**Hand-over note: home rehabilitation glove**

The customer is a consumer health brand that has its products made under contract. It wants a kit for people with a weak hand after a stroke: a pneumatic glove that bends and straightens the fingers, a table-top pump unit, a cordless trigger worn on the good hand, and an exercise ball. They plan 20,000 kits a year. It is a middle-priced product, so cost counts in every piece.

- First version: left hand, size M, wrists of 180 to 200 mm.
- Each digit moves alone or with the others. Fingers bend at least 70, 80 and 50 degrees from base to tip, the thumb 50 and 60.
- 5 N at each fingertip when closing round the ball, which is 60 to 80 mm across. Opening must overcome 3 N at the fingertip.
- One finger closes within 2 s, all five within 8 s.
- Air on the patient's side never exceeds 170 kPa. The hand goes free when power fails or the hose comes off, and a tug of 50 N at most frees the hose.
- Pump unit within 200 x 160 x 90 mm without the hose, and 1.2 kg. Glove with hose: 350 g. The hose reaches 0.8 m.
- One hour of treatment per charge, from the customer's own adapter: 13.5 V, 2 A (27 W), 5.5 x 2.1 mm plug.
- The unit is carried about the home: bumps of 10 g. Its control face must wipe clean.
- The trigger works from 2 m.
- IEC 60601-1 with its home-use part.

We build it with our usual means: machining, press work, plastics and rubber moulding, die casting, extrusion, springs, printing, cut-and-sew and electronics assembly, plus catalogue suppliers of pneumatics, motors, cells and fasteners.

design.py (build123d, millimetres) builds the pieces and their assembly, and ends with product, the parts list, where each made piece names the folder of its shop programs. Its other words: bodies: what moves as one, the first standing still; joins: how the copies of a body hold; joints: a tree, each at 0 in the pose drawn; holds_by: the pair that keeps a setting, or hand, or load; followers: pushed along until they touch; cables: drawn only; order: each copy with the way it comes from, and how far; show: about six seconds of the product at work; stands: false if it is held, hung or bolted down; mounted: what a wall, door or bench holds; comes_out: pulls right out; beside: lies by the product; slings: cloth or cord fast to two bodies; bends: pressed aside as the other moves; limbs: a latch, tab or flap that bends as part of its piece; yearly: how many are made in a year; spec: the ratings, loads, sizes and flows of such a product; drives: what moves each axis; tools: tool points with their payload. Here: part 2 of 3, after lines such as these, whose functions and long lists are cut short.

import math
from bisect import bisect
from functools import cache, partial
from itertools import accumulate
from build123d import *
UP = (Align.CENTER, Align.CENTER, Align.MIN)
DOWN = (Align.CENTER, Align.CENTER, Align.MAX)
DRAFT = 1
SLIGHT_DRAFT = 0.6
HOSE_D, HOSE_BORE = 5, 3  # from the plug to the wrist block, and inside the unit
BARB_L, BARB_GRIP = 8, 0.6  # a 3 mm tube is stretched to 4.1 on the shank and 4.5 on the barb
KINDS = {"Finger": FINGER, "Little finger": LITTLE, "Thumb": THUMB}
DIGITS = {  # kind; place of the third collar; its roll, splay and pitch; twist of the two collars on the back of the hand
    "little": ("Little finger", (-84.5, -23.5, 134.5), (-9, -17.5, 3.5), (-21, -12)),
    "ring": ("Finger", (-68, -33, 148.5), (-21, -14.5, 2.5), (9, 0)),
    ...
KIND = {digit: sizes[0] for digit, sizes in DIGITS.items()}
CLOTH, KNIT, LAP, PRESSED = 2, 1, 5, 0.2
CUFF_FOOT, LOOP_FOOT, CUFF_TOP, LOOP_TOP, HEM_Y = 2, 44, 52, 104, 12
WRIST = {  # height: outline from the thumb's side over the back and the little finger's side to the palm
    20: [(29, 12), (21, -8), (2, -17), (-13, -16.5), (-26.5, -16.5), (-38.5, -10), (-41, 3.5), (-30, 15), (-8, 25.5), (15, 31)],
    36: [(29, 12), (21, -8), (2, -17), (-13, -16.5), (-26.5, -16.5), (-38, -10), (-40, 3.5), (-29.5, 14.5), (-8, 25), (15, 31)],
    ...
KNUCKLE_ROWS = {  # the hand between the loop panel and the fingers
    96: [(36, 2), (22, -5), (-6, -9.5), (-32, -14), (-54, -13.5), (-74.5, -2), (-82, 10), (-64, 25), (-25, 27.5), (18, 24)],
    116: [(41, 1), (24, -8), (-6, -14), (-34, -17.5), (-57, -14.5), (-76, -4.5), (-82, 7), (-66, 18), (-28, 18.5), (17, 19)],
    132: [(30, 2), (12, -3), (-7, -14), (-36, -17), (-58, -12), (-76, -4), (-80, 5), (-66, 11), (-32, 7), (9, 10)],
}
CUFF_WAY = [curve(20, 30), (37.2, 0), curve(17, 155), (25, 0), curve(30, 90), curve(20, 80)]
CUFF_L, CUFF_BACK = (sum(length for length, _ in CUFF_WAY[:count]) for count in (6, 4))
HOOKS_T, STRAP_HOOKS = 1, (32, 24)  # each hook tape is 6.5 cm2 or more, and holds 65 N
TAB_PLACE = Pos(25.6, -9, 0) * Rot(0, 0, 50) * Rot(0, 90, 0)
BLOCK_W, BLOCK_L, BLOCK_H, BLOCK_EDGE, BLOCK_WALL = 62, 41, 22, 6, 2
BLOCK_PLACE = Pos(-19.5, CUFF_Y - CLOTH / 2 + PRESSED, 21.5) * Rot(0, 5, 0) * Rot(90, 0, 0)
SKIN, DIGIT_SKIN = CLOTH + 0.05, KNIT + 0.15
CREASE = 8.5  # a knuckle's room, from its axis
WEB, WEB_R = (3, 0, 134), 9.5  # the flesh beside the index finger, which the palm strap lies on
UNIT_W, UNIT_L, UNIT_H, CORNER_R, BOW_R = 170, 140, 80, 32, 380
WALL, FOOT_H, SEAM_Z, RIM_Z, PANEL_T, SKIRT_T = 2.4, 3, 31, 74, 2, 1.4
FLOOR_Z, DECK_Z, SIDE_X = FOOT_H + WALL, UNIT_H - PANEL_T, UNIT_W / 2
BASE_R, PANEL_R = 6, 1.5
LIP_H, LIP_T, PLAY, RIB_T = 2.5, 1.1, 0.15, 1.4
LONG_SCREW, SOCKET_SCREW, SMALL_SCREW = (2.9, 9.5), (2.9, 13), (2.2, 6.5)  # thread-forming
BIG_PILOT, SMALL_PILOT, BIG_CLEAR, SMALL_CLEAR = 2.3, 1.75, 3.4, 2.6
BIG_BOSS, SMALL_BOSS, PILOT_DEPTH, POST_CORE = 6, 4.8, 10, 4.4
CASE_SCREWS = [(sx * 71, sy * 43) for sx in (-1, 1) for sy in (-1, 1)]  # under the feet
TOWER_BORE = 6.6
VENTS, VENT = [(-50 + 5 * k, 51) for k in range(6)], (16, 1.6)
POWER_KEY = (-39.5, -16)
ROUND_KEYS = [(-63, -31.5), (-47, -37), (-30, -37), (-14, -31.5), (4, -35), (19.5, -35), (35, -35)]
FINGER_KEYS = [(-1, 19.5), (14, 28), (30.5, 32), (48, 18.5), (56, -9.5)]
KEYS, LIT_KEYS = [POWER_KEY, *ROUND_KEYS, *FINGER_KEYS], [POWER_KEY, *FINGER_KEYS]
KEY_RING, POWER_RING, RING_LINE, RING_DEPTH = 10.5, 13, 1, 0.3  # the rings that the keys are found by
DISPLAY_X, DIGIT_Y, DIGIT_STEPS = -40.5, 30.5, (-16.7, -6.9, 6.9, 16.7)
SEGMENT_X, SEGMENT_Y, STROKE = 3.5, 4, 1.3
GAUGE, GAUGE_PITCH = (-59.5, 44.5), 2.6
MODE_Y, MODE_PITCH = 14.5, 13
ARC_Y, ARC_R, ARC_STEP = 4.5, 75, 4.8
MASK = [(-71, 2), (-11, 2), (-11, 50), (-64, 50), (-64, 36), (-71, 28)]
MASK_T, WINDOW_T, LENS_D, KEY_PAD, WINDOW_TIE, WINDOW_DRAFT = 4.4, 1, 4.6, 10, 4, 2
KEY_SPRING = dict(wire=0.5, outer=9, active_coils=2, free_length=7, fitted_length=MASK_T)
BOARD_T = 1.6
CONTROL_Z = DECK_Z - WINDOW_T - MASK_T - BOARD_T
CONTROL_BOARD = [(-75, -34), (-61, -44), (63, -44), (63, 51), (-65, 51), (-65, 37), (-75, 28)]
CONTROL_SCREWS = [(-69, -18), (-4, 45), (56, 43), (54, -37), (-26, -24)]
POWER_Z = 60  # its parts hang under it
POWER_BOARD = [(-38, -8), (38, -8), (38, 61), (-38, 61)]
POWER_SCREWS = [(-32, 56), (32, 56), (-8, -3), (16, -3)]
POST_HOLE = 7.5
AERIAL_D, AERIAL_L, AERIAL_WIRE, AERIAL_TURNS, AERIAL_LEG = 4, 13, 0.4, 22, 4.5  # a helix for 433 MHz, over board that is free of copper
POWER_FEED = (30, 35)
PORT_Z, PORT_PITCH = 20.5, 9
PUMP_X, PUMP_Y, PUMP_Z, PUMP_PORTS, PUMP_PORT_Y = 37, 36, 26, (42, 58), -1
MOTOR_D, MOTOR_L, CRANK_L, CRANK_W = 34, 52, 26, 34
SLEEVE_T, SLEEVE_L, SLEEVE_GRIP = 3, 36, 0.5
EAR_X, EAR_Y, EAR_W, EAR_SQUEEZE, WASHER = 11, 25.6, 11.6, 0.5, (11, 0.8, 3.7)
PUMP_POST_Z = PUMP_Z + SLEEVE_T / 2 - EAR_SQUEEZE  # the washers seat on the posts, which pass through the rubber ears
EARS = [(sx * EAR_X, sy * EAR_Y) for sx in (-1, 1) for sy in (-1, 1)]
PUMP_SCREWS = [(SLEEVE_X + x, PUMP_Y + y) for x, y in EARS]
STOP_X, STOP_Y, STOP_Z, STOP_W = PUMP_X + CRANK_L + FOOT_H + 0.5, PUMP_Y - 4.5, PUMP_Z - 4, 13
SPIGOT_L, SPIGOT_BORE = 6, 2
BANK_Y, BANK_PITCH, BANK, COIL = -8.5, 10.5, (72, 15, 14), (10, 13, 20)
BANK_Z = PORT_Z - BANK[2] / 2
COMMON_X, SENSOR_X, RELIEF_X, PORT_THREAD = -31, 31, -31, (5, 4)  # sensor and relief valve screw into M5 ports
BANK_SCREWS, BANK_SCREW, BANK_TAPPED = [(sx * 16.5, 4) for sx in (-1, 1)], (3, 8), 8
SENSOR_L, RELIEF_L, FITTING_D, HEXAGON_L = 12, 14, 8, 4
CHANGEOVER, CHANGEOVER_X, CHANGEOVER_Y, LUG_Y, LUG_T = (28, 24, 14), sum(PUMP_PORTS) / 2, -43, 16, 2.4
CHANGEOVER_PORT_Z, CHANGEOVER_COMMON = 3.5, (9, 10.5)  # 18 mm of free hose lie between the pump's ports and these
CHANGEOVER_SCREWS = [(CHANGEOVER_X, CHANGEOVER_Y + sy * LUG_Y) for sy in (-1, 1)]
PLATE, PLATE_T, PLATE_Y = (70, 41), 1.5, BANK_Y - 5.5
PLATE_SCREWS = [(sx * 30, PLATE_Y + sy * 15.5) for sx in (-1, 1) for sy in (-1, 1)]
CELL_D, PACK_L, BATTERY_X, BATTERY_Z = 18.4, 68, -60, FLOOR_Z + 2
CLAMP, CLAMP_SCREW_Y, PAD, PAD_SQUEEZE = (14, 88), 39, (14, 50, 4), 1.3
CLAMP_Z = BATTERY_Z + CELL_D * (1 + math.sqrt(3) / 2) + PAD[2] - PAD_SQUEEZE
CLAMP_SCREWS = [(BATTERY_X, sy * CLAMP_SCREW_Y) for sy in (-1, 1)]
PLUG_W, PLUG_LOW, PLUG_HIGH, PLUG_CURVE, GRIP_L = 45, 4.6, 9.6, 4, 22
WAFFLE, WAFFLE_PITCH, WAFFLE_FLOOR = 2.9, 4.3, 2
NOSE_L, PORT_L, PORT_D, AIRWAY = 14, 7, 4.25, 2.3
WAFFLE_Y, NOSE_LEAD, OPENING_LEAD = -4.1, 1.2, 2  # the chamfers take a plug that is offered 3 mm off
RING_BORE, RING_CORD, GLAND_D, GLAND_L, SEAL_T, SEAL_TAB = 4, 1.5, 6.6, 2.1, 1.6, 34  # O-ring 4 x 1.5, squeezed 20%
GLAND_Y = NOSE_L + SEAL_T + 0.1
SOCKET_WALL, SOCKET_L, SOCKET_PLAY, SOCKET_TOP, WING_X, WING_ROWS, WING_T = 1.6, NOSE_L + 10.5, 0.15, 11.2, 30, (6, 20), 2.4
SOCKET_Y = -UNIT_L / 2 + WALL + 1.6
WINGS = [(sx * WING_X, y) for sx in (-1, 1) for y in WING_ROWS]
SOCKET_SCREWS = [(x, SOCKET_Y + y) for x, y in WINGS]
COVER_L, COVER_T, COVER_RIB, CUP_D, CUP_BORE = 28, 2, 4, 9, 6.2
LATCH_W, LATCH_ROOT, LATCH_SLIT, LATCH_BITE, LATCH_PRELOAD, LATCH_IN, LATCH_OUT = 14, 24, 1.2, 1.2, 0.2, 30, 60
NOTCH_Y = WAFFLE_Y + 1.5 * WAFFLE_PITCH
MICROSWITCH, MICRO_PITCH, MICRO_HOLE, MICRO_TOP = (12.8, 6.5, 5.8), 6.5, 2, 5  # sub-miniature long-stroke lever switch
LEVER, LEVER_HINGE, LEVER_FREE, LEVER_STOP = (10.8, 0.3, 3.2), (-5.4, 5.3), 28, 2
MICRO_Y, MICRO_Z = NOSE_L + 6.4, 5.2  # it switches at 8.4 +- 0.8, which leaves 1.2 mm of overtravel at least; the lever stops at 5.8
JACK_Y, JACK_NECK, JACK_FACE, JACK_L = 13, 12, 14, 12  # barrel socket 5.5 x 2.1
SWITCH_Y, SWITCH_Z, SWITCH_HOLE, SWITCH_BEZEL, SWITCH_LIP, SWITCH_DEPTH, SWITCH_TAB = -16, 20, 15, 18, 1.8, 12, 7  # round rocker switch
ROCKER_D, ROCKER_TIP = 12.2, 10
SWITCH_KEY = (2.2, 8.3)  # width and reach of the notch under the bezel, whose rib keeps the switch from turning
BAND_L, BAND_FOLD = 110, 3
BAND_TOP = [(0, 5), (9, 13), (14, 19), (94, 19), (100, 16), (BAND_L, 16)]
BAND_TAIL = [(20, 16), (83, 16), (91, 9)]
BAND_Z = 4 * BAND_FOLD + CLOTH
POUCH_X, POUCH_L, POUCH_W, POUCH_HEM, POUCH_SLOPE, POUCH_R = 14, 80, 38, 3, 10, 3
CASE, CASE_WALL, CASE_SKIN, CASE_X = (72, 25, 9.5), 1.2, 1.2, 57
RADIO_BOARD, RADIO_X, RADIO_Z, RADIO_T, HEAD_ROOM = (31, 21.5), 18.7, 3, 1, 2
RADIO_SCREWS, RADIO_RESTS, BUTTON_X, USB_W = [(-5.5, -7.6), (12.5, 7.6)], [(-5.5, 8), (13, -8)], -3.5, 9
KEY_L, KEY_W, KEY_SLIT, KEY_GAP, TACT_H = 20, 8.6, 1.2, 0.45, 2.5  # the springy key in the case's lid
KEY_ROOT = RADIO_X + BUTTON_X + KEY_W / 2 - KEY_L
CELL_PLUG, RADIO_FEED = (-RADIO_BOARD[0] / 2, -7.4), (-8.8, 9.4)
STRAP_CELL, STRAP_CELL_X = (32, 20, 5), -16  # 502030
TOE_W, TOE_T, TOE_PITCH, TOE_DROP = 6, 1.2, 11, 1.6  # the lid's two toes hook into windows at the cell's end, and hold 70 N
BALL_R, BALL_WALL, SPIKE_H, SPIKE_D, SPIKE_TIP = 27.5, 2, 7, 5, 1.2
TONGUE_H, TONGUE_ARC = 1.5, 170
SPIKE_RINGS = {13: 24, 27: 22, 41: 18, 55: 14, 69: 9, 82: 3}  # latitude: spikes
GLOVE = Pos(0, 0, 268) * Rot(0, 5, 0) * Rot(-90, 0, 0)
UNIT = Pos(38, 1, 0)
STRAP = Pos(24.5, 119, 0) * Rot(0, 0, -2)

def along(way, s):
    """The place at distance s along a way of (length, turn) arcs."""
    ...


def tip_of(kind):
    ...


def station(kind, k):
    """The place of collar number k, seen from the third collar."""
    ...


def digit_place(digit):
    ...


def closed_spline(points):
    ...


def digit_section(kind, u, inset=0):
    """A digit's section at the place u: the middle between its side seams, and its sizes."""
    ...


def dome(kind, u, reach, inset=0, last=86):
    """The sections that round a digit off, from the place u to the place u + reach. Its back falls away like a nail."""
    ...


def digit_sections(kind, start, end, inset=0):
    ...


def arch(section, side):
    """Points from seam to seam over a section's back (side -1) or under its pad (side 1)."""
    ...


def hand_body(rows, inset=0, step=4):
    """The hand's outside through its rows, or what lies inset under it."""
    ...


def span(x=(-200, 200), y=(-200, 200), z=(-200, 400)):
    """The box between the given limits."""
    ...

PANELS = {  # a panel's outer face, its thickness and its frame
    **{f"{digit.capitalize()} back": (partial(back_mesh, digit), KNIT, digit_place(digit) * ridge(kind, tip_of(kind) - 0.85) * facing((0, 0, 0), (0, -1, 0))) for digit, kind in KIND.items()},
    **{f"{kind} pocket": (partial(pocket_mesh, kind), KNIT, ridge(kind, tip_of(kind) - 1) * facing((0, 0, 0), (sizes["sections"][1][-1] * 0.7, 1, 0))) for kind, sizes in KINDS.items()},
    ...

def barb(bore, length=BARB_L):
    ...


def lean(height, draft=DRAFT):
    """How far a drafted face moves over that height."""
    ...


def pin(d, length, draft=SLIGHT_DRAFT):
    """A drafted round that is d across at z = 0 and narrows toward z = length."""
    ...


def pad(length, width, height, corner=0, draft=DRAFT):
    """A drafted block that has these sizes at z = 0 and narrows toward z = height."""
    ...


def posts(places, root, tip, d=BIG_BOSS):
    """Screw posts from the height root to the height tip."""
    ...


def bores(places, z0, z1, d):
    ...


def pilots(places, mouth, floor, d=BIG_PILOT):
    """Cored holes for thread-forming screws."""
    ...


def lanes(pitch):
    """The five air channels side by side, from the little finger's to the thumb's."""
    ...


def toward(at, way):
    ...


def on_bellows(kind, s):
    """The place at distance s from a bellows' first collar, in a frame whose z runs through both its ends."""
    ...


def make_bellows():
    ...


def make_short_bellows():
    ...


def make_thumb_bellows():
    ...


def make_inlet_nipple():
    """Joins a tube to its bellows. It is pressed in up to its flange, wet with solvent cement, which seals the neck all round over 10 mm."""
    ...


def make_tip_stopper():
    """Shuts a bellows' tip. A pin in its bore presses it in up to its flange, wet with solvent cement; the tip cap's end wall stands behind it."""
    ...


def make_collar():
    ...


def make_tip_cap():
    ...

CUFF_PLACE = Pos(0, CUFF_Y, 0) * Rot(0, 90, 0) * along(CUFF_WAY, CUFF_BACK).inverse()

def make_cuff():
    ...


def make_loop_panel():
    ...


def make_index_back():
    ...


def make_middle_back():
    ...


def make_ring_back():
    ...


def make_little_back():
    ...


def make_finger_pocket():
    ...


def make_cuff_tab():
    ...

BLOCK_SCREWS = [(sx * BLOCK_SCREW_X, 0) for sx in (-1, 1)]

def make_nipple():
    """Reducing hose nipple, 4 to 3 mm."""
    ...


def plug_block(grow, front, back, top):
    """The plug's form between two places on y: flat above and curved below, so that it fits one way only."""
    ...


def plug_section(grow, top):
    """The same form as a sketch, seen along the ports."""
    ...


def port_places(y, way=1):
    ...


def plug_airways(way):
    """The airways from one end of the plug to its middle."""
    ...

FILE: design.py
def make_plug():
    r = PORT_D / 2
    nose = Solid.make_loft([Pos(0, NOSE_L - NOSE_LEAD - grow, 0) * section(plug_block(grow, -1, 1, PLUG_HIGH + grow), Plane.XZ).wire() for grow in (NOSE_LEAD, -1.5 * NOSE_LEAD)], ruled=True)
    with BuildPart(mode=Mode.PRIVATE) as port:
        with BuildSketch(Plane.XZ):
            Polygon((0, -1), (r, -1), (r, 0), (r - lean(PORT_L, SLIGHT_DRAFT), PORT_L - 1.2), (r - 0.4, PORT_L), (0, PORT_L), align=None)
        revolve(axis=Axis.Z)
    with BuildPart() as plug:
        add(plug_block(0, -GRIP_L, NOSE_L, PLUG_HIGH))
        add(span(y=(NOSE_L - 2 * NOSE_LEAD, NOSE_L + 1)) - nose, mode=Mode.SUBTRACT)
        fillet(plug.edges().filter_by(Axis.Y).group_by(Axis.Z)[-1], 0.8)
        for z, depth in ((PLUG_HIGH, WAFFLE_FLOOR - PLUG_HIGH), (-PLUG_LOW, PLUG_LOW - WAFFLE_FLOOR)):
            with Locations((0, WAFFLE_Y, z)), GridLocations(WAFFLE_PITCH, WAFFLE_PITCH, 10, 8):
                add(pad(WAFFLE, WAFFLE, depth), mode=Mode.SUBTRACT)
        with Locations((0, NOTCH_Y - WAFFLE_PITCH / 2, PLUG_HIGH)):
            add(pad(3 * WAFFLE_PITCH + WAFFLE, WAFFLE_PITCH + WAFFLE, -2 * LATCH_BITE), mode=Mode.SUBTRACT)  # notch for the latch
        with Locations(port_places(NOSE_L)):
            add(port.part)
        with Locations(port_places(1 - GRIP_L, -1)):
            add(barb(HOSE_BORE, BARB_L + 1))
        add(plug_airways(1) + plug_airways(-1), mode=Mode.SUBTRACT)
    return plug.part


PORT_END = NOSE_L + PORT_L + 0.6


def socket_room():
    """What the plug enters: the open trough, the five glands and the bores behind them."""
    with BuildPart(mode=Mode.PRIVATE) as room:
        extrude(Plane.XZ * plug_section(SOCKET_PLAY + lean(GLAND_Y, SLIGHT_DRAFT), SOCKET_TOP + 1), -GLAND_Y, taper=SLIGHT_DRAFT)
        with Locations(port_places(GLAND_Y)):
            add(pin(GLAND_D, GLAND_L))
            add(pin(PORT_D + 0.35, PORT_END - GLAND_Y))
    return room.part


def socket_airways():
    return [pin(AIRWAY, SOCKET_L + SPIGOT_L - PORT_END).moved(place) for place in port_places(SOCKET_L + SPIGOT_L, -1)]


def make_socket():
    grow, tube, back = SOCKET_PLAY + SOCKET_WALL, PORT_PITCH / 2 - 0.7, GLAND_Y + GLAND_L + SOCKET_WALL
    with BuildPart() as socket:
        add(plug_block(grow, 0, back, SOCKET_TOP))
        with Locations(port_places(GLAND_Y)):
            Cylinder(tube, SOCKET_L - GLAND_Y - 1, align=UP)
        with Locations(port_places(SOCKET_L - 1)):
            Cone(tube, tube - 1, 1, align=UP)
        with Locations(port_places(SOCKET_L)):
            add(spigot())
        with BuildSketch(Plane.XY.offset(-WING_T / 2)):
            with Locations([(0, y) for y in WING_ROWS]):
                SlotCenterToCenter(2 * WING_X, 7.6)
            with Locations(WINGS):
                Circle(BIG_CLEAR / 2, mode=Mode.SUBTRACT)
        extrude(amount=WING_T)
        with Locations((0, MICRO_Y - 1, 0)):
            add(pad(MICROSWITCH[0], MICROSWITCH[1], MICRO_Z))
        with Locations((0, back - 2, SOCKET_TOP)):
            add(pad(LATCH_W + 2 * LATCH_SLIT, 6, MICRO_Z - SOCKET_TOP), mode=Mode.SUBTRACT)  # bay of the microswitch
        with Locations([(sx * MICRO_PITCH / 2, MICRO_Y, MICRO_Z) for sx in (-1, 1)]):
            add(pin(MICRO_HOLE - 0.1, 4))
        with Locations((0, (NOSE_L + GLAND_Y) / 2, -PLUG_LOW - grow)):
            Box(SEAL_TAB + 2 * SOCKET_PLAY, GLAND_Y - NOSE_L, grow, align=UP, mode=Mode.SUBTRACT)  # slot for the seal plate's tab
        add([socket_room(), *socket_airways()], mode=Mode.SUBTRACT)
    return socket.part


def make_seal_plate():
    with BuildPart() as plate:
        with BuildSketch():
            add(plug_section(SOCKET_PLAY - 0.1, SOCKET_TOP - 0.1))
            with Locations((0, -PLUG_LOW)):
                Rectangle(SEAL_TAB, 2 * SOCKET_WALL)
            with Locations((0, MICRO_Z - 0.2)):
                Rectangle(LATCH_W + 2 * LATCH_SLIT, SOCKET_TOP, align=(Align.CENTER, Align.MIN), mode=Mode.SUBTRACT)
        extrude(amount=SEAL_T, taper=DRAFT)
        with Locations([(x, 0, 0) for x in lanes(PORT_PITCH)]):
            Cone(PORT_D / 2 + 0.15, PORT_D / 2 + 0.6, SEAL_T, align=UP, mode=Mode.SUBTRACT)  # lead-ins for the ports
    return plate.part


def make_socket_cover():
    """The socket's ribbed roof with the latch, which is drawn unsprung; its rails guide the plug and hold the seal plate's upper edge."""
    drop = LATCH_BITE + LATCH_PRELOAD
    rear, front = (1 / math.tan(math.radians(angle)) for angle in (LATCH_OUT, LATCH_IN))
    heel, low = NOTCH_Y + WAFFLE / 2 - LATCH_BITE * rear, PLUG_HIGH - drop
    toe = heel - 0.4 - drop * front
    with BuildPart() as cover:
        with BuildSketch(Plane.XY.offset(SOCKET_TOP)):
            with Locations((0, COVER_L / 2)):
                RectangleRounded(PLUG_W + 2 * (SOCKET_PLAY + SOCKET_WALL), COVER_L, 2)
            with Locations([(0, y) for y in WING_ROWS]):
                SlotCenterToCenter(2 * WING_X, CUP_D + 1)
            with GridLocations(LATCH_W + LATCH_SLIT, 0, 2, 1):
                SlotOverall(2 * LATCH_ROOT, LATCH_SLIT, rotation=90, mode=Mode.SUBTRACT)
        extrude(amount=COVER_T, taper=DRAFT)
        with BuildSketch(Plane.XY.offset(SOCKET_TOP + COVER_T)):  # ribs carry the latch's root to the four screws
            with Locations((0, LATCH_ROOT + RIB_T / 2 + 0.2)):
                Rectangle(PLUG_W + RIB_T, RIB_T)
            with Locations([(sx * x, LATCH_ROOT / 2 + 1) for sx in (-1, 1) for x in (LATCH_W / 2 + LATCH_SLIT + 1, PLUG_W / 2)]):
                Rectangle(RIB_T, LATCH_ROOT)
        extrude(amount=COVER_RIB, taper=DRAFT)
        with BuildSketch(Plane.YZ):
            Polygon((heel, low), (heel + (SOCKET_TOP - low) * rear, SOCKET_TOP), (toe, SOCKET_TOP), (toe, PLUG_HIGH), (heel - 0.4, low), align=None)
        extrude(amount=LATCH_W / 2 - 0.5, both=True)
        with Locations([(x, NOSE_L / 2 + 0.5, SOCKET_TOP) for x in (-19, -11, 11, 19)]):
            add(pad(RIB_T, NOSE_L - 1, PLUG_HIGH + SOCKET_PLAY - SOCKET_TOP))
        add(posts(WINGS, SOCKET_TOP, WING_T / 2, CUP_D))
        add(posts(WINGS, SOCKET_TOP + COVER_T, WING_T / 2 + COVER_T, CUP_BORE) + bores(WINGS, 0, SOCKET_TOP, BIG_CLEAR), mode=Mode.SUBTRACT)
    return cover.part


def make_o_ring():
    with BuildPart() as ring:
        Torus((RING_BORE + RING_CORD) / 2, RING_CORD / 2)
    return ring.part


def make_microswitch():
    length, height, thickness = MICROSWITCH
    with BuildPart() as switch:
        with Locations((0, MICRO_TOP - height / 2, 0)):
            Box(length, height, thickness, align=UP)
        chamfer(switch.edges().filter_by(Axis.Z), 0.4)
        add(bores([(sx * MICRO_PITCH / 2, 0) for sx in (-1, 1)], 0, thickness, MICRO_HOLE), mode=Mode.SUBTRACT)
        with Locations((*LEVER_HINGE, thickness / 2)):
            Cylinder(0.65, LEVER[2] + 0.2, mode=Mode.SUBTRACT)
        with Locations((0, MICRO_TOP - height - 1.75, thickness / 2)), GridLocations(5.08, 0, 3, 1):
            Box(0.5, 3.5, 1.2)
    return switch.part


def make_microswitch_lever():
    with BuildPart() as lever:
        Cylinder(0.6, LEVER[2])
        Box(*LEVER, align=(Align.MIN, Align.CENTER, Align.CENTER))
    return lever.part


# ---------------------------------------------------------------- housing
def unit_outline(inset, z):
    """The housing's plan: a rounded rectangle whose socket edge bows out."""
    half, bow = UNIT_L / 2 - inset, BOW_R - inset
    with BuildSketch(mode=Mode.PRIVATE) as plan:
        with Locations((0, bow - half)):
            Circle(bow)
        with Locations((0, half - UNIT_L)):
            Rectangle(UNIT_W - 2 * inset, 2 * UNIT_L, mode=Mode.INTERSECT)
        fillet(plan.vertices(), CORNER_R - inset)
    return Pos(0, 0, z) * plan.sketch


def unit_body(z0, z1, inset=0, edge=0):
    """A slice of the housing, which narrows both ways from the seam; edge rounds its far end."""
    with BuildPart(mode=Mode.PRIVATE) as body:
        extrude(unit_outline(inset + lean(z0 - SEAM_Z), z0), z1 - z0, dir=(0, 0, 1), taper=DRAFT) if z1 > z0 else add(
            mirror(unit_body(2 * SEAM_Z - z0, 2 * SEAM_Z - z1, inset), Plane.XY.offset(SEAM_Z), mode=Mode.PRIVATE))
        if edge:
            fillet(body.edges().group_by(Axis.Z)[-1 if z1 > z0 else 0], edge)
    return body.part


TALL_POSTS = [(PUMP_SCREWS, PUMP_POST_Z), (CLAMP_SCREWS, CLAMP_Z)]  # cored from below


def plug_funnel():
    """The chamfer round the plug's opening in the wall."""
    floor, top, half = PORT_Z - PLUG_LOW - 0.3, SEAM_Z + LIP_H, PLUG_W / 2 + 0.7
    side = [(half, top + 1), (half - lean(top - floor), floor)]
    return Solid.make_loft([Wire.make_polygon([(sx * (x + grow), OPENING_LEAD - UNIT_L / 2 - grow, z - grow * (z < top)) for sx in (1, -1) for x, z in side[::sx]])
                            for grow in (-0.2, OPENING_LEAD + 0.2)])


def switch_cutout(inset=0):
    """The switch's hole with its notch."""
    width, reach = SWITCH_KEY
    with BuildSketch(mode=Mode.PRIVATE) as cutout:
        Circle(SWITCH_HOLE / 2 - inset)
        Rectangle(width - 2 * inset, reach - inset, align=(Align.CENTER, Align.MIN))
    return cutout.sketch


def switch_hole(length):
    return Solid.extrude(Plane((SIDE_X - 2 * WALL, SWITCH_Y, SWITCH_Z), (0, 0, -1), (1, 0, 0)) * switch_cutout().face(), (length, 0, 0))


def make_bottom_shell():
    saddle_z, top = FLOOR_Z + 7, SEAM_Z + LIP_H
    with BuildPart() as shell:
        add(unit_body(SEAM_Z, FOOT_H, edge=BASE_R))
        extrude(unit_outline(WALL - LIP_T, SEAM_Z), LIP_H)
        add(unit_body(SEAM_Z, FLOOR_Z, WALL, BASE_R - WALL), mode=Mode.SUBTRACT)
        extrude(unit_outline(WALL, SEAM_Z), LIP_H, mode=Mode.SUBTRACT)
        # battery bay
        with Locations([(BATTERY_X, sy * PACK_L / 3, FLOOR_Z) for sy in (-1, 1)]):
            add(pad(2 * CELL_D + 2, RIB_T, saddle_z - FLOOR_Z))
        with Locations([toward((BATTERY_X + sx * CELL_D / 2, 0, BATTERY_Z + CELL_D / 2 + PLAY), (0, 1, 0)) for sx in (-1, 1)]):
            Cylinder(CELL_D / 2 + PLAY, PACK_L, mode=Mode.SUBTRACT)
        with Locations([(BATTERY_X, sy * (PACK_L / 2 + 1.2), FLOOR_Z) for sy in (-1, 1)]):
            add(pad(CELL_D + 4, RIB_T + 0.4, CELL_D * 0.75))
        # the pump's stop, with a buttress
        with Locations((STOP_X - lean(STOP_Z - FLOOR_Z, SLIGHT_DRAFT) + RIB_T / 2 + 0.2, STOP_Y, FLOOR_Z)):
            add(pad(RIB_T + 0.4, STOP_W, STOP_Z + STOP_W / 2 - FLOOR_Z, draft=SLIGHT_DRAFT))
            with Locations((STOP_W / 3, 0, 0)):
                add(pad(2 * STOP_W / 3, RIB_T + 0.4, STOP_Z + STOP_W / 3 - FLOOR_Z, draft=SLIGHT_DRAFT))
        # posts
        for places, z, boss, pilot in ((PLATE_SCREWS, BANK_Z - PLATE_T, SMALL_BOSS, SMALL_PILOT), (SOCKET_SCREWS, PORT_Z - WING_T / 2, BIG_BOSS, BIG_PILOT),
                                       (CHANGEOVER_SCREWS, BANK_Z, BIG_BOSS, BIG_PILOT)):
            add(posts(places, FLOOR_Z, z, boss))
            add(pilots(places, z, FLOOR_Z, pilot), mode=Mode.SUBTRACT)
        with Locations([(x, y, FLOOR_Z) for x, y in PUMP_SCREWS]):
            add(pad(EAR_W, RIB_T + 0.4, PUMP_Z - SLEEVE_T / 2 - FLOOR_Z, draft=SLIGHT_DRAFT))  # the ears rest on these ribs
        for places, z in TALL_POSTS:
            add(posts(places, FLOOR_Z, z))
            add(pilots(places, z, z - PILOT_DEPTH), mode=Mode.SUBTRACT)
            with Locations([(x, y, FOOT_H) for x, y in places]):
                add(pin(POST_CORE, z - PILOT_DEPTH - 2 - FOOT_H), mode=Mode.SUBTRACT)
        add(posts(CASE_SCREWS, FLOOR_Z, SEAM_Z, TOWER_BORE + 3))
        add(posts(CASE_SCREWS, FOOT_H, SEAM_Z - WALL, TOWER_BORE), mode=Mode.SUBTRACT)
        add(bores(CASE_SCREWS, FOOT_H, SEAM_Z, BIG_CLEAR), mode=Mode.SUBTRACT)
        # openings
        with Locations((0, -UNIT_L / 2 + 1, top)):
            add(pad(PLUG_W + 1.4, 6, PORT_Z - PLUG_LOW - 0.3 - top), mode=Mode.SUBTRACT)
        add(plug_funnel(), mode=Mode.SUBTRACT)
        with Locations((SIDE_X - 1, JACK_Y, top)):
            add(pad(6, JACK_NECK + 0.6, SEAM_Z - JACK_NECK - top), mode=Mode.SUBTRACT)
        add(switch_hole(3 * WALL), mode=Mode.SUBTRACT)
        with BuildSketch(Plane.XY.offset(FOOT_H)):
            with Locations(VENTS):
                SlotOverall(*VENT, rotation=90)
        extrude(amount=WALL, mode=Mode.SUBTRACT)
    return shell.part


def mask_outline(grow=0):
    with BuildSketch(mode=Mode.PRIVATE) as outline:
        Polygon(*MASK, align=None)
        fillet(outline.vertices(), 2)
        if grow:
            offset(amount=grow)
    return outline.sketch


def window_ties(grow=0):
    """The strips that tie the lit keys' pads to the display's."""
    rows = [(MASK[1][0] - WINDOW_TIE, FINGER_KEYS[0][1]), *FINGER_KEYS], [(POWER_KEY[0], MASK[1][1] + WINDOW_TIE), POWER_KEY]
    with BuildSketch(mode=Mode.PRIVATE) as ties:
        for a, b in [pair for row in rows for pair in zip(row, row[1:])]:
            SlotCenterPoint((Vector(a) + Vector(b)) / 2, b, WINDOW_TIE + 2 * grow)
    return ties.sketch


def make_upper_shell():
    rebate, ceiling = SKIRT_T + PLAY, DECK_Z - WALL
    with BuildPart() as shell:
        add(unit_body(SEAM_Z, RIM_Z))
        add(unit_body(RIM_Z, DECK_Z, rebate))
        add(unit_body(SEAM_Z, RIM_Z - WALL, WALL), mode=Mode.SUBTRACT)
        add(unit_body(RIM_Z - WALL, ceiling, WALL + rebate), mode=Mode.SUBTRACT)
        extrude(unit_outline(WALL - LIP_T - PLAY, SEAM_Z), LIP_H + PLAY, mode=Mode.SUBTRACT)
        add(posts(CASE_SCREWS, ceiling, SEAM_Z))
        add(pilots(CASE_SCREWS, SEAM_Z, SEAM_Z + PILOT_DEPTH), mode=Mode.SUBTRACT)
        with Locations([(x, y, DECK_Z) for x, y in CASE_SCREWS]):
            add(pin(POST_CORE, SEAM_Z + PILOT_DEPTH + 2 - DECK_Z), mode=Mode.SUBTRACT)
        add(posts(POWER_SCREWS, ceiling, POWER_Z + BOARD_T))
        add(pilots(POWER_SCREWS, POWER_Z + BOARD_T, ceiling), mode=Mode.SUBTRACT)
        add(posts(CONTROL_SCREWS, ceiling, CONTROL_Z + BOARD_T, SMALL_BOSS))
        add(bores(CONTROL_SCREWS, CONTROL_Z, DECK_Z, SMALL_PILOT), mode=Mode.SUBTRACT)
        add(bores(KEYS, ceiling, DECK_Z, KEY_SPRING["outer"] + 2), mode=Mode.SUBTRACT)
        extrude(Pos(0, 0, ceiling) * mask_outline(PLAY), WALL, mode=Mode.SUBTRACT)
        extrude(Pos(0, 0, DECK_Z) * window_ties(0.4), -WINDOW_T - PLAY, mode=Mode.SUBTRACT)
    return shell.part


def display_lamps():
    """Each light of the display: its place, its length and width, and the angle at which it lies."""
    bar, post = 2 * SEGMENT_X - 2.2, 2 * SEGMENT_Y - 2
    segments = [(0, 2, 0), (1, 1, 90), (1, -1, 90), (0, -2, 0), (-1, -1, 90), (-1, 1, 90), (0, 0, 0)]
    lamps = {f"digit {n}": [(DISPLAY_X + step + i * SEGMENT_X, DIGIT_Y + j * SEGMENT_Y, post if angle else bar, STROKE, angle) for i, j, angle in segments]
             for n, step in enumerate(DIGIT_STEPS)}
    lamps["colon"] = [(DISPLAY_X, DIGIT_Y + sy * 2.5, 2.6, STROKE, 90) for sy in (-1, 1)]
    lamps["battery"] = [(GAUGE[0] + k * GAUGE_PITCH, GAUGE[1], 5.5, STROKE, 90) for k in range(5)]
    lamps["mode"] = [(DISPLAY_X + k * MODE_PITCH, MODE_Y, 5, 3.4, 90 * abs(k)) for k in (-1, 0, 1)]
    turns = [k * ARC_STEP for k in range(-4, 5)]
    lamps["strength"] = [(DISPLAY_X + ARC_R * math.sin(math.radians(t)), ARC_Y + ARC_R * (1 - math.cos(math.radians(t))), bar, STROKE, t) for t in turns]
    return lamps


def display_windows(grow=0):
    with BuildSketch(mode=Mode.PRIVATE) as windows:
        for x, y, length, width, angle in [lamp for group in display_lamps().values() for lamp in group]:
            with Locations((x, y)):
                SlotOverall(length + 2 * grow, width + 2 * grow, rotation=angle)
    return windows.sketch


def power_window(grow=0):
    """The lit window of the power key: an open ring and a bar."""
    with BuildSketch(mode=Mode.PRIVATE) as window:
        SlotArc(CenterArc((0, 0), 2.8, 145, 250, mode=Mode.PRIVATE), STROKE + 2 * grow)
        with Locations((0, 1.5)):
            SlotOverall(3.8 + 2 * grow, STROKE + 2 * grow, rotation=90)
    return window.sketch


def panel_blank():
    """The face panel without its windows; z = 0 on its face."""
    outside, inside = unit_body(RIM_Z, UNIT_H, edge=PANEL_R), unit_body(RIM_Z, DECK_Z, SKIRT_T)
    with BuildPart(mode=Mode.PRIVATE) as panel:
        with Locations((0, 0, -UNIT_H)):
            add(outside)
            add(inside, mode=Mode.SUBTRACT)
        add(pilots(ROUND_KEYS, -PANEL_T, -PANEL_T - WINDOW_T, KEY_PAD))  # pads for the key springs
        with BuildSketch():
            for places, d in (([POWER_KEY], POWER_RING), (ROUND_KEYS, KEY_RING)):
                with Locations(places):
                    Circle(d / 2)
                    Circle(d / 2 - RING_LINE, mode=Mode.SUBTRACT)
        extrude(amount=-RING_DEPTH, mode=Mode.SUBTRACT)
    return panel.part


def make_face_panel():
    blank, window = panel_blank(), make_display_window()
    with BuildPart() as panel:
        add(blank)
        add(Pos(0, 0, -PANEL_T) * window, mode=Mode.SUBTRACT)
    return panel.part


def make_display_window():
    with BuildPart() as window:
        with BuildSketch():
            add([mask_outline(), window_ties()])
            with Locations(LIT_KEYS):
                Circle(KEY_PAD / 2)
        extrude(amount=-WINDOW_T)
        for face in (display_windows() + Pos(*POWER_KEY) * power_window()).faces():
            extrude(face if face.normal_at().Z > 0 else -face, PANEL_T, taper=WINDOW_DRAFT)
        add(posts(FINGER_KEYS, 0, PANEL_T, LENS_D))
    return window.part


def make_light_mask():
    with BuildPart() as mask:
        extrude(mask_outline(), MASK_T, taper=DRAFT)
        extrude(display_windows(0.1), MASK_T, taper=SLIGHT_DRAFT, mode=Mode.SUBTRACT)
    return mask.part


def make_key_spring():
    with BuildPart() as spring:
        Cylinder(KEY_SPRING["outer"] / 2, KEY_SPRING["fitted_length"], align=UP)
        Hole(KEY_SPRING["outer"] / 2 - KEY_SPRING["wire"])
    return spring.part


# ---------------------------------------------------------------- boards
def turned_over(points):
    """Places on the power board as seen from its parts' side."""
    return [(-x, y) for x, y in points]

BOARDS = {  # outline, thickness, and holes by their diameter
    "Control board": (CONTROL_BOARD, BOARD_T, {SMALL_CLEAR: CONTROL_SCREWS, POST_HOLE: POWER_SCREWS[2:]}),
    "Power board": (turned_over(POWER_BOARD)[::-1], BOARD_T, {BIG_CLEAR: turned_over(POWER_SCREWS)}),
    "Radio board": ([(sx * RADIO_BOARD[0] / 2, sy * RADIO_BOARD[1] / 2) for sx, sy in ((-1, -1), (1, -1), (1, 1), (-1, 1))], RADIO_T, {SMALL_CLEAR: RADIO_SCREWS}),
}


def bare_board(name):
    outline, thickness, holes = BOARDS[name]
    with BuildPart() as board:
        with BuildSketch():
            Polygon(*outline, align=None)
            for d, places in holes.items():
                with Locations(places):
                    Circle(d / 2, mode=Mode.SUBTRACT)
        extrude(amount=thickness)
    return board.part


def make_control_board():
    return bare_board("Control board")


def make_power_board():
    return bare_board("Power board")


def make_radio_board():
    return bare_board("Radio board")


def make_aerial():
    """A wire helix that lies on its board; its leg is soldered to a pad at the origin."""
    r, z = (AERIAL_D - AERIAL_WIRE) / 2, AERIAL_WIRE / 2
    coil = Edge.make_helix(AERIAL_L / AERIAL_TURNS, AERIAL_L, r, lefthand=True).moved(Plane((-AERIAL_LEG, 0, z + r), (0, 0, -1), (0, -1, 0)).location)
    wire = Wire([Edge.make_line(coil @ 0 - (coil % 0) * (AERIAL_LEG + 0.8), coil @ 0), coil])
    with BuildPart() as aerial:
        with BuildSketch(Plane(wire @ 0, z_dir=wire % 0)):
            Circle(z)
        sweep(path=wire, is_frenet=True)
    return aerial.part


# ---------------------------------------------------------------- pump and valves
def spigot():
    """A barbed tail for 3 mm tube."""
    return barb(HOSE_BORE, SPIGOT_L)


def airway(depth):
    """The bore of a spigot, carried on behind its root."""
    return Solid.make_cylinder(SPIGOT_BORE / 2, SPIGOT_L + depth, Plane.XY.offset(-depth))


def make_pump_motor():
    with BuildPart() as motor:
        Cylinder(MOTOR_D / 2, MOTOR_L, align=DOWN)
        fillet(motor.edges().group_by(Axis.Z)[0], 2)
        with Locations((0, 0, -MOTOR_L)):
            Cylinder(6, 3.5, align=DOWN)  # rear bush
            with GridLocations(24, 0, 2, 1):
                Box(0.5, 3, 5, align=DOWN)  # tags
            with GridLocations(0, 22, 1, 2):
                Box(8, 3, 4, mode=Mode.SUBTRACT)  # cooling slots
    return motor.part


def make_pump_head():
    """Crankcase, diaphragm chamber and valve head; x runs along the motor's shaft."""
    front = PUMP_PORT_Y - PUMP_Y
    with BuildPart() as head:
        with BuildSketch(Plane.YZ):
            RectangleRounded(CRANK_W, CRANK_W, 8)
        extrude(amount=CRANK_L)
        with BuildSketch(Plane.XZ):
            with Locations((CRANK_L / 2, 0)):
                RectangleRounded(CRANK_L, CRANK_L + 2, 3)
        extrude(amount=-front)
        for y in (front + 6, front + 11):  # joints of cover, valve plate and diaphragm
            with BuildSketch(Plane.XZ.offset(-y)):
                with Locations((CRANK_L / 2, 0)):
                    Rectangle(2 * CRANK_L, 2 * CRANK_L)
                    RectangleRounded(CRANK_L - 1, CRANK_L + 1, 2.5, mode=Mode.SUBTRACT)
            extrude(amount=0.6, mode=Mode.SUBTRACT)
        with Locations([toward((CRANK_L / 2 + sx * 9.5, front, sz * 10.8), (0, -1, 0)) for sx in (-1, 1) for sz in (-1, 1)]):
            Cylinder(2, 1.5, align=UP)
        with Locations([toward((x - PUMP_X, front, PORT_Z - PUMP_Z), (0, -1, 0)) for x in PUMP_PORTS]):
            add(spigot())
            add(airway(5), mode=Mode.SUBTRACT)
    return head.part


def make_pump_sleeve():
    with BuildPart() as sleeve:
        with BuildSketch(Plane.XY.offset(-SLEEVE_T / 2)):
            with GridLocations(2 * EAR_X, 0, 2, 1):
                SlotCenterToCenter(2 * EAR_Y, EAR_W, rotation=90)
            with Locations(EARS):
                Circle(BIG_BOSS / 2 + PLAY, mode=Mode.SUBTRACT)
        extrude(amount=SLEEVE_T)
        Cylinder(MOTOR_D / 2 + SLEEVE_T, SLEEVE_L, rotation=(0, 90, 0))
        Cylinder(MOTOR_D / 2 - SLEEVE_GRIP, SLEEVE_L, rotation=(0, 90, 0), mode=Mode.SUBTRACT)  # stretched over the motor
    return sleeve.part


def solenoid(width, depth, length):
    """A coil in its steel yoke, standing on z = 0."""
    with BuildPart(mode=Mode.PRIVATE) as coil:
        Box(width, depth, length, align=UP)
        with Locations((0, 0, 1.2)):
            Box(width, depth - 2, length - 2.4, align=UP, mode=Mode.SUBTRACT)
        Cylinder(min(width, depth - 2) / 2 - 0.3, length, align=UP)
    return coil.part


def make_changeover():
    """The block of four valves. Its two spigots take the pump's hoses, the third feeds the finger valves, and two holes open to the room."""
    length, depth, height = CHANGEOVER
    ports = [x - CHANGEOVER_X for x in PUMP_PORTS]
    with BuildPart() as block:
        Box(length, depth, height, align=UP)
        with BuildSketch():
            SlotCenterToCenter(2 * LUG_Y, 7.6, rotation=90)
            with GridLocations(0, 2 * LUG_Y, 1, 2):
                Circle(BIG_CLEAR / 2, mode=Mode.SUBTRACT)
        extrude(amount=LUG_T)
        with Locations(*(toward((x, depth / 2, CHANGEOVER_PORT_Z), (0, 1, 0)) for x in ports), toward((-length / 2, *CHANGEOVER_COMMON), (-1, 0, 0))):
            add(spigot())
            add(airway(depth), mode=Mode.SUBTRACT)
        add(bores([(x, CHANGEOVER_COMMON[0]) for x in ports], CHANGEOVER_PORT_Z, CHANGEOVER_COMMON[1], SPIGOT_BORE - 0.2), mode=Mode.SUBTRACT)
    return block.part


def make_manifold():
    length, depth, height = BANK
    taps = [(SENSOR_X, 0), (RELIEF_X, 0)]
    with BuildPart() as manifold:
        Box(length, depth, height, align=UP)
        fillet(manifold.edges().filter_by(Axis.Z), 1.5)
        with Locations((0, 0, height / 2)):
            Cylinder(1.3, length - 5, rotation=(0, 90, 0), mode=Mode.SUBTRACT)  # the common gallery
        with Locations([toward((x, -depth / 2, height / 2), (0, -1, 0)) for x in (*lanes(BANK_PITCH), COMMON_X)]):
            add(spigot())
            add(airway(depth / 2), mode=Mode.SUBTRACT)
        add(bores(taps, height / 2, height, SPIGOT_BORE + 0.2) + bores(taps, height - PORT_THREAD[1] - 0.5, height, PORT_THREAD[0]), mode=Mode.SUBTRACT)
        add(bores(BANK_SCREWS, 0, BANK_TAPPED, BANK_SCREW[0]), mode=Mode.SUBTRACT)
    return manifold.part


def make_bank_coil():
    return solenoid(*COIL)


def port_fitting(length):
    """A round body on a hexagon, with an M5 tail."""
    with BuildPart(mode=Mode.PRIVATE) as body:
        with BuildSketch():
            RegularPolygon(FITTING_D / 2, 6, major_radius=False, rotation=30)
        extrude(amount=HEXAGON_L)
        Cylinder(FITTING_D / 2 - 0.2, length, align=UP)
        chamfer(body.edges().group_by(Axis.Z)[-1], 0.6)
        Cylinder(PORT_THREAD[0] / 2, PORT_THREAD[1], align=DOWN)
        Cylinder(SPIGOT_BORE / 2, 2 * PORT_THREAD[1], mode=Mode.SUBTRACT)
    return body.part


def make_sensor():
    return port_fitting(SENSOR_L)


def make_relief_valve():
    with BuildPart() as valve:
        add(port_fitting(RELIEF_L))
        with Locations((0, 0, RELIEF_L)):
            Box(FITTING_D, 1, 2, mode=Mode.SUBTRACT)  # slot of the setting screw
    return valve.part


PLATES = {  # stamped plates: size, and holes from the middle with their diameters
    "Valve plate": (PLATE, [(x, y - PLATE_Y, SMALL_CLEAR) for x, y in PLATE_SCREWS] + [(x, BANK_Y + y - PLATE_Y, BIG_CLEAR) for x, y in BANK_SCREWS]),
    "Battery clamp": (CLAMP, [(0, y, BIG_CLEAR) for _, y in CLAMP_SCREWS]),
}
PLATE_R = 4


def plate(name):
    size, holes = PLATES[name]
    with BuildPart() as sheet:
        with BuildSketch():
            RectangleRounded(*size, PLATE_R)
            for x, y, d in holes:
                with Locations((x, y)):
                    Circle(d / 2, mode=Mode.SUBTRACT)
        extrude(amount=PLATE_T)
    return sheet.part


def make_valve_plate():
    return plate("Valve plate")


# ---------------------------------------------------------------- supply
def make_battery():
    """Three 18650 cells in shrink wrap, with the protection board along one flank."""
    with BuildPart() as pack:
        with BuildSketch(Plane.XZ):
            with Locations((0, CELL_D * (0.5 + math.sqrt(3) / 6))):
                with PolarLocations(CELL_D / math.sqrt(3), 3, start_angle=90):
                    Circle(CELL_D / 2)
                RegularPolygon(CELL_D * 0.68, 3, rotation=90)
        extrude(amount=PACK_L / 2, both=True)
        with Locations(Pos(0, 0, CELL_D * (0.5 + math.sqrt(3) / 6)) * Rot(0, 60, 0) * Pos(0, 0, CELL_D * 0.62)):
            Box(15, PACK_L - 14, 5)
    return pack.part


def make_battery_clamp():
    return plate("Battery clamp")


def make_battery_pad():
    with BuildPart() as foam:
        with BuildSketch():
            RectangleRounded(*PAD[:2], PLATE_R)
        extrude(amount=PAD[2])
    return foam.part


def make_jack():
    """Barrel socket that slides into a notch of the wall; its mouth faces +z."""
    slot = WALL + 0.5
    with BuildPart() as jack:
        Box(JACK_FACE, JACK_FACE, 1, align=UP)
        Box(JACK_NECK, JACK_NECK, slot, align=DOWN)
        with Locations((0, 0, -slot)):
            Box(JACK_FACE, JACK_FACE, 1, align=DOWN)
        Box(10, 9, JACK_L, align=DOWN)
        with Locations((0, 0, 1)):
            Cylinder(3, 10.5, align=DOWN, mode=Mode.SUBTRACT)
        with Locations((0, 0, -1)):
            Cylinder(1, 9, align=DOWN)
        with Locations((0, 0, -JACK_L)), GridLocations(0, 5, 1, 2):
            Box(2.5, 0.4, 3, align=DOWN)
    return jack.part


def make_switch_body():
    r = SWITCH_HOLE / 2 - PLAY
    with BuildPart() as body:
        Cylinder(SWITCH_BEZEL / 2, SWITCH_LIP, align=UP)
        fillet(body.edges().group_by(Axis.Z)[-1], SWITCH_LIP / 2)
        extrude(switch_cutout(PLAY), -SWITCH_DEPTH)
        with BuildSketch(Plane.XZ):
            Polygon((r - 1, -WALL), (r - 0.3, -WALL), (r + 0.6, -WALL - 0.3), (r - 0.5, 1 - SWITCH_DEPTH), (r - 1, 1 - SWITCH_DEPTH), align=None)
            mirror(about=Plane.YZ)
        extrude(amount=2, both=True)  # sprung wings
        Sphere(ROCKER_D / 2 + 0.2, mode=Mode.SUBTRACT)
        with Locations((0, 0, -SWITCH_DEPTH)), GridLocations(0, 7, 1, 2):
            Box(4.8, 0.8, SWITCH_TAB, align=DOWN)
    return body.part


def make_switch_rocker():
    r = ROCKER_D / 2
    with BuildPart() as rocker:
        Sphere(r)
        with Locations((0, 0, -r / 2)):
            Box(2 * r, 2 * r, r, align=DOWN, mode=Mode.SUBTRACT)
        for side, align in ((1, Align.MIN), (-1, Align.MAX)):
            with Locations(Rot(ROCKER_TIP, 0, 0) * Pos(0, 0, SWITCH_LIP - 0.2) * Rot(side * ROCKER_TIP, 0, 0)):
                Box(3 * r, 3 * r, 2 * r, align=(Align.CENTER, align, Align.MIN), mode=Mode.SUBTRACT)
    return rocker.part


# ---------------------------------------------------------------- screws and feet
def pan_screw(d, length, head_d, head_h, point):
    with BuildPart() as screw:
        with BuildSketch(Plane.XZ):
            Polygon((0, -length), (0.3 if point > 1 else d / 2 - point, -length), (d / 2, point - length), (d / 2, 0), (head_d / 2, 0),
                    (head_d / 2, head_h / 2), (head_d / 3, head_h), (0, head_h), align=None)
        revolve(axis=Axis.Z)
        with Locations((0, 0, head_h)), PolarLocations(0, 2, angular_range=180):
            Box(head_d / 2, d / 5, head_h, mode=Mode.SUBTRACT)  # cross recess
    return screw.part


def make_long_screw():
    return pan_screw(*LONG_SCREW, 5.5, 2.4, 2.3)


def make_socket_screw():
    return pan_screw(*SOCKET_SCREW, 5.5, 2.4, 2.3)


def make_small_screw():
    return pan_screw(*SMALL_SCREW, 4.2, 1.8, 1.8)


def make_bank_screw():
    return pan_screw(*BANK_SCREW, 5.6, 2.4, 0.35)


def make_washer():
    with BuildPart() as washer:
        Cylinder(WASHER[0] / 2, WASHER[1], align=UP)
        Hole(WASHER[2] / 2)
    return washer.part


def make_foot():
    with BuildPart() as foot:
        Cone(4.2, 5, FOOT_H, align=DOWN)
    return foot.part


# ---------------------------------------------------------------- mirror strap and ball
def both_edges(edge):
    return [(x, -half) for x, half in edge] + [(x, half) for x, half in edge[::-1]]


def make_strap_band():
    folds = (BAND_TAIL[0][0], BAND_L)
    with BuildPart() as band:
        for k, edge in enumerate((BAND_TAIL, [BAND_TAIL[0], BAND_TOP[-1]], BAND_TOP)):
            with BuildSketch(Plane.XY.offset(2 * k * BAND_FOLD)) as run:
                Polygon(*both_edges(edge), align=None)
                if corners := run.vertices().filter_by(lambda v: round(v.X) not in folds):
                    fillet(corners, PLATE_R)
            extrude(amount=CLOTH)
        for k, (x, inner) in enumerate(zip(folds, (Align.MIN, Align.MAX))):
            with BuildSketch(Plane.XZ):
                with Locations((x, (2 * k + 1) * BAND_FOLD + CLOTH / 2)):
                    Circle(BAND_FOLD + CLOTH / 2)
                    Circle(BAND_FOLD - CLOTH / 2, mode=Mode.SUBTRACT)
                    Rectangle(BAND_L, BAND_L, align=(inner, Align.CENTER), mode=Mode.SUBTRACT)
            extrude(amount=BAND_TOP[-1][1], both=True)
    return band.part


def make_strap_hooks():
    with BuildPart() as tape:
        with BuildSketch():
            RectangleRounded(*STRAP_HOOKS, PLATE_R)
        extrude(amount=HOOKS_T)
    return tape.part


def pouch_hump(grow=0):
    """What the pouch covers, drawn on past its open end."""
    wider = grow / math.cos(math.radians(POUCH_SLOPE)) - POUCH_HEM
    with BuildPart(mode=Mode.PRIVATE) as hump:
        with Locations((POUCH_L * 0.6, 0, 0)):
            add(pad(1.2 * POUCH_L + 2 * wider, POUCH_W + 2 * wider, CASE[2] - PRESSED + grow, 8 + wider + POUCH_HEM, POUCH_SLOPE))
        fillet(hump.edges().group_by(Axis.Z)[-1], POUCH_R + grow)
    return hump.part


def make_strap_pouch():
    with BuildPart() as pouch:
        Box(POUCH_L, POUCH_W, CLOTH, align=(Align.MIN, Align.CENTER, Align.MIN))
        add(pouch_hump(CLOTH))
        add(pouch_hump(), mode=Mode.SUBTRACT)
        split(bisect_by=Plane.YZ.offset(POUCH_L), keep=Keep.BOTTOM)  # the mouth, for the charging lead
    return pouch.part


BUTTON_SCREWS = [(RADIO_X + x, y) for x, y in RADIO_SCREWS]


def toe_windows(reach):
    """The windows for the lid's toes, from inside the case's end wall outward."""
    return [Solid.extrude_taper(Plane((CASE_WALL + 0.3 - CASE[0] / 2, sy * TOE_PITCH / 2, CASE[2] - CASE_SKIN - TOE_DROP - TOE_T / 2 - PLAY), (0, 1, 0), (-1, 0, 0))
                                * Face.make_rect(TOE_W + 2 * PLAY, TOE_T + 2 * PLAY), (-reach, 0, 0), -DRAFT) for sy in (-1, 1)]


def make_button_case():
    length, width, height = CASE
    rim = height - CASE_SKIN
    with BuildPart() as case:
        with Locations((0, 0, rim)):
            add(pad(length, width, -rim, 2))
            add(pad(length - 2 * CASE_WALL, width - 2 * CASE_WALL, CASE_SKIN - rim, 0.8), mode=Mode.SUBTRACT)
        add(posts([(RADIO_X + x, y) for x, y in (*RADIO_RESTS, (BUTTON_X, 0))], CASE_SKIN, RADIO_Z, 2.6))
        add(posts(BUTTON_SCREWS, CASE_SKIN, RADIO_Z, SMALL_BOSS + 2.6))
        add(bores(BUTTON_SCREWS, 0, HEAD_ROOM, SMALL_BOSS) + bores(BUTTON_SCREWS, 0, RADIO_Z, SMALL_CLEAR), mode=Mode.SUBTRACT)
        with Locations((length / 2, 0, rim)):
            add(pad(3 * CASE_WALL, USB_W, RADIO_Z + RADIO_T - 0.3 - rim), mode=Mode.SUBTRACT)
        add(toe_windows(2 * CASE_WALL), mode=Mode.SUBTRACT)
    return case.part


def make_button_lid():
    length, width, height = CASE
    inside, button, board = 2 * CASE_WALL + PLAY, RADIO_X + BUTTON_X, RADIO_Z + RADIO_T + CASE_SKIN - height
    with BuildPart() as lid:
        add(pad(length, width, CASE_SKIN, 2))
        with Locations((-length / 4, 0, 0)), GridLocations(0, width - inside - 1.1, 1, 2):
            add(pad(length / 2 - inside - 2, 1.1, -1.5))  # tongues that locate it
        tip, leg, sole = PLAY - length / 2, CASE_WALL + PLAY - length / 2, -TOE_DROP - TOE_T
        with BuildSketch(*(Plane.XZ.offset(sy * TOE_PITCH / 2) for sy in (-1, 1))):
            Polygon((leg, 0), (leg, -TOE_DROP), (tip, -TOE_DROP - PLAY), (tip + lean(TOE_T), sole), (leg + TOE_T - lean(sole), sole), (leg + TOE_T, 0), align=None)
        extrude(amount=TOE_W / 2, both=True)
        add(posts(BUTTON_SCREWS, 0, board, SMALL_BOSS - 0.4))
        add(pilots(BUTTON_SCREWS, board, CASE_SKIN, SMALL_PILOT), mode=Mode.SUBTRACT)
        with BuildSketch():
            with Locations((KEY_ROOT, 0)):
                RectangleRounded(2 * (KEY_L + KEY_SLIT), KEY_W + 2 * KEY_SLIT, 1 + KEY_SLIT)
                RectangleRounded(2 * KEY_L, KEY_W, 1, mode=Mode.SUBTRACT)
                Rectangle(length, width, align=(Align.MAX, Align.CENTER), mode=Mode.SUBTRACT)
        extrude(amount=CASE_SKIN, mode=Mode.SUBTRACT)  # frees the springy key
        with Locations((button, 0, 0)):
            add(pin(2.4, board + TACT_H + KEY_GAP))  # stands clear over the board's switch
    return lid.part


def make_strap_cell():
    with BuildPart() as cell:
        Box(*STRAP_CELL, align=UP)
        fillet(cell.edges().filter_by(Axis.X), 1.5)
    return cell.part


def make_ball_half():
    r = BALL_R - BALL_WALL
    spike = Solid.make_cone(SPIKE_D / 2, SPIKE_TIP / 2, SPIKE_H + 0.4, Plane.XY.offset(BALL_R - 0.4))
    with BuildPart() as half:
        Sphere(BALL_R, arc_size1=0, align=UP)
        with Locations([Rot(0, 0, 360 * (k + 0.5) / count) * Rot(latitude - 90, 0, 0) for latitude, count in SPIKE_RINGS.items() for k in range(count)]):
            add(spike)
        Sphere(BALL_R - BALL_WALL, mode=Mode.SUBTRACT)
        with BuildSketch(Plane.XZ):  # a tongue round part of the rim, which locates the other half
            Polygon((r - BALL_WALL, -TONGUE_H), (r - 0.3, -TONGUE_H), (r - PLAY, 0), (r + 0.5, 0), (r - 1.5, 11), (r - BALL_WALL - 0.5, 11), align=None)
        add(revolve(axis=Axis.Z, revolution_arc=TONGUE_ARC, mode=Mode.PRIVATE).rotate(Axis.Z, -TONGUE_ARC / 2))
    return half.part


# ---------------------------------------------------------------- the hand in the glove
def crease(kind, u):
    """The room in which the next bone turns."""
    place, half, back, pad_depth, _ = digit_section(kind, u)
    return span((-half - 3, half + 3), (-2 * back, pad_depth + CREASE / 2), (-CREASE, 4 * half)).moved(place)


def make_palm():
    wrist = closed_spline([(CUFF_PLACE * along(CUFF_WAY, CUFF_L * k / 20) * Pos(-CUFF_FOOT, CLOTH / 2 - PRESSED, 0)).position for k in range(20)])
    with BuildPart() as palm:
        extrude(Face(wrist), LOOP_FOOT - CUFF_FOOT - PLAY, dir=(0, 0, 1))  # the cuff is drawn tight
        add(hand_body(WRIST, SKIN + KNIT) & span(z=(LOOP_FOOT - 2, LOOP_TOP - PLAY)))
        add(hand_body(KNUCKLE_ROWS) & span(z=(LOOP_TOP - 1, 400)))
        with Locations(WEB):
            Sphere(WEB_R)
        add([crease(kind, KINDS[kind]["knuckles"][0]).moved(digit_place(digit)) for digit, (kind, *_) in DIGITS.items()], mode=Mode.SUBTRACT)
    return palm.part


def make_phalanx(kind, k):
    start, end = (KINDS[kind]["knuckles"] + [None])[k:k + 2]
    sections = digit_sections(kind, start + 0.15, end or tip_of(kind), DIGIT_SKIN)
    sections = dome(kind, start + 0.15, -0.42, DIGIT_SKIN, 74)[::-1] + sections + ([] if end else dome(kind, tip_of(kind), 0.4, DIGIT_SKIN, 74))
    with BuildPart() as bone:
        add(Solid.make_loft([closed_spline(arch(section, -1)[:-1] + arch(section, 1)[:-1]) for section in sections]))
        if end:
            add(crease(kind, end), mode=Mode.SUBTRACT)
    return bone.part


# ---------------------------------------------------------------- where the copies go
TIPS = {digit: tip_of(kind) for digit, kind in KIND.items()}
COLLARS = [(digit, k) for digit, tip in TIPS.items() for k in range(tip)]
ALIKE = {kind: [digit for digit in DIGITS if KIND[digit] == kind] for kind in KINDS}


def on_run(digit, u):
    return GLOVE * digit_place(digit) * station(KIND[digit], u)


def collar_place(digit, k):
    return on_run(digit, k) * Rot(0, 0, DIGITS[digit][3][k] if k < 2 else 0)


def bellows_places(kind):
    return [on_run(digit, 0) * on_bellows(kind, 0).inverse() for digit in ALIKE[kind]]


def fingers(kind):
    return [GLOVE * digit_place(digit) for digit in ALIKE[kind]]


def panel_place(name):
    return GLOVE * PANELS[name][2]


def pocket_places(kind):
    return [place * PANELS[f"{kind} pocket"][2] for place in fingers(kind)]


def spread(frame, places, z, turn=0):
    """Copies at places of one level in a frame; a turn of 180 sets them upside down."""
    return [frame * Pos(x, y, z) * Rot(turn, 0, 0) for x, y in places]


BLOCK = GLOVE * BLOCK_PLACE
SOCKET = UNIT * Pos(0, SOCKET_Y, PORT_Z)
PUMP = UNIT * Pos(PUMP_X, PUMP_Y, PUMP_Z)
MANIFOLD = UNIT * Pos(0, BANK_Y, BANK_Z)
JACK = UNIT * Pos(SIDE_X + 0.1, JACK_Y, SEAM_Z - JACK_NECK / 2) * Rot(0, 90, 0)
SWITCH = UNIT * Pos(SIDE_X - lean(SEAM_Z - SWITCH_Z), SWITCH_Y, SWITCH_Z) * Rot(0, 90 + DRAFT, 0)
MICRO = SOCKET * Pos(0, MICRO_Y, MICRO_Z) * Rot(0, 0, 180)
LEVER_AXIS = MICRO * Pos(*LEVER_HINGE, MICROSWITCH[2] / 2)
BUTTON = STRAP * Pos(CASE_X, 0, BAND_Z)
FORWARD, BACKWARD, UPWARD, DOWNWARD = (0, 1, 0), (0, -1, 0), (0, 0, 1), (0, 0, -1)
# The first port of the pump blows and the second sucks. In the changeover block one valve joins each to the fingers, and one to the room.
# To close the hand, the vacuum and exhaust valves are shut; to open it, the pressure and intake valves. Without power all are open and the hand is free.
VALVES = UNIT * Pos(CHANGEOVER_X, CHANGEOVER_Y, BANK_Z)
CHANGEOVER_COILS = [(sx * CHANGEOVER[0] / 4, sy * CHANGEOVER[1] / 4) for sx in (-1, 1) for sy in (1, -1)]
COILS = spread(MANIFOLD, [(x, 0) for x in lanes(BANK_PITCH)], BANK[2]) + [place * Rot(0, 0, 90) for place in spread(VALVES, CHANGEOVER_COILS, CHANGEOVER[2])]
BUMPERS = [UNIT * Pos(PUMP_X + CRANK_L / 2, PUMP_Y, FLOOR_Z) * Rot(180, 0, 0), UNIT * Pos(STOP_X, STOP_Y, STOP_Z) * Rot(0, 90 + SLIGHT_DRAFT, 0)]
AERIALS = [UNIT * Pos(*POWER_FEED, POWER_Z) * Rot(0, 180, 0), BUTTON * Pos(RADIO_X + RADIO_FEED[0], RADIO_FEED[1], RADIO_Z + RADIO_T)]
LONG_SCREWS = {
    "case": spread(UNIT, CASE_SCREWS, SEAM_Z - WALL, 180), "pump": spread(UNIT, PUMP_SCREWS, PUMP_POST_Z + WASHER[1]),
    "clamp": spread(UNIT, CLAMP_SCREWS, CLAMP_Z + PLATE_T), "power": spread(UNIT, POWER_SCREWS, POWER_Z, 180), "changeover": spread(UNIT, CHANGEOVER_SCREWS, BANK_Z + LUG_T)}
SMALL_SCREWS = {"block": spread(BLOCK, BLOCK_SCREWS, BLOCK_WALL, 180), "control": spread(UNIT, CONTROL_SCREWS, CONTROL_Z, 180),
                "button": spread(BUTTON, BUTTON_SCREWS, HEAD_ROOM, 180), "plate": spread(UNIT, PLATE_SCREWS, BANK_Z)}

if __name__ == "__main__":
    finger_bellows, collar, inlet, cap, pocket = make_bellows(), make_collar(), make_inlet_nipple(), make_tip_cap(), make_finger_pocket()
    bones = [make_phalanx("Finger", k) for k in range(3)]
    nipple, o_ring, coil, aerial = make_nipple(), make_o_ring(), make_bank_coil(), make_aerial()
    stopper, spring, half = make_tip_stopper(), make_key_spring(), make_ball_half()
    long_screw, socket_screw, small_screw, bank_screw = make_long_screw(), make_socket_screw(), make_small_screw(), make_bank_screw()
    washer, foot = make_washer(), make_foot()
    little, thumb = fingers("Little finger")[0], fingers("Thumb")[0]
    assembly = Compound(children=[
        *[place * finger_bellows for place in bellows_places("Finger")],  # Bellows
        bellows_places("Little finger")[0] * make_short_bellows(),  # Short bellows-1
        bellows_places("Thumb")[0] * make_thumb_bellows(),  # Thumb bellows-1
        *[on_run(digit, 0) * inlet for digit in DIGITS],  # Inlet nipple
        *[on_run(digit, tip) * stopper for digit, tip in TIPS.items()],  # Tip stopper
        *[collar_place(digit, k) * collar for digit, k in COLLARS],  # Collar
        *[collar_place(digit, tip) * cap for digit, tip in TIPS.items()],  # Tip cap
        GLOVE * CUFF_PLACE * make_cuff(),  # Cuff-1
        GLOVE * TAB_PLACE * make_cuff_tab(),  # Cuff tab-1
        GLOVE * make_loop_panel(),  # Loop panel-1
        panel_place("Index back") * make_index_back(),  # Index back-1
        panel_place("Middle back") * make_middle_back(),  # Middle back-1
        panel_place("Ring back") * make_ring_back(),  # Ring back-1
        panel_place("Little back") * make_little_back(),  # Little back-1
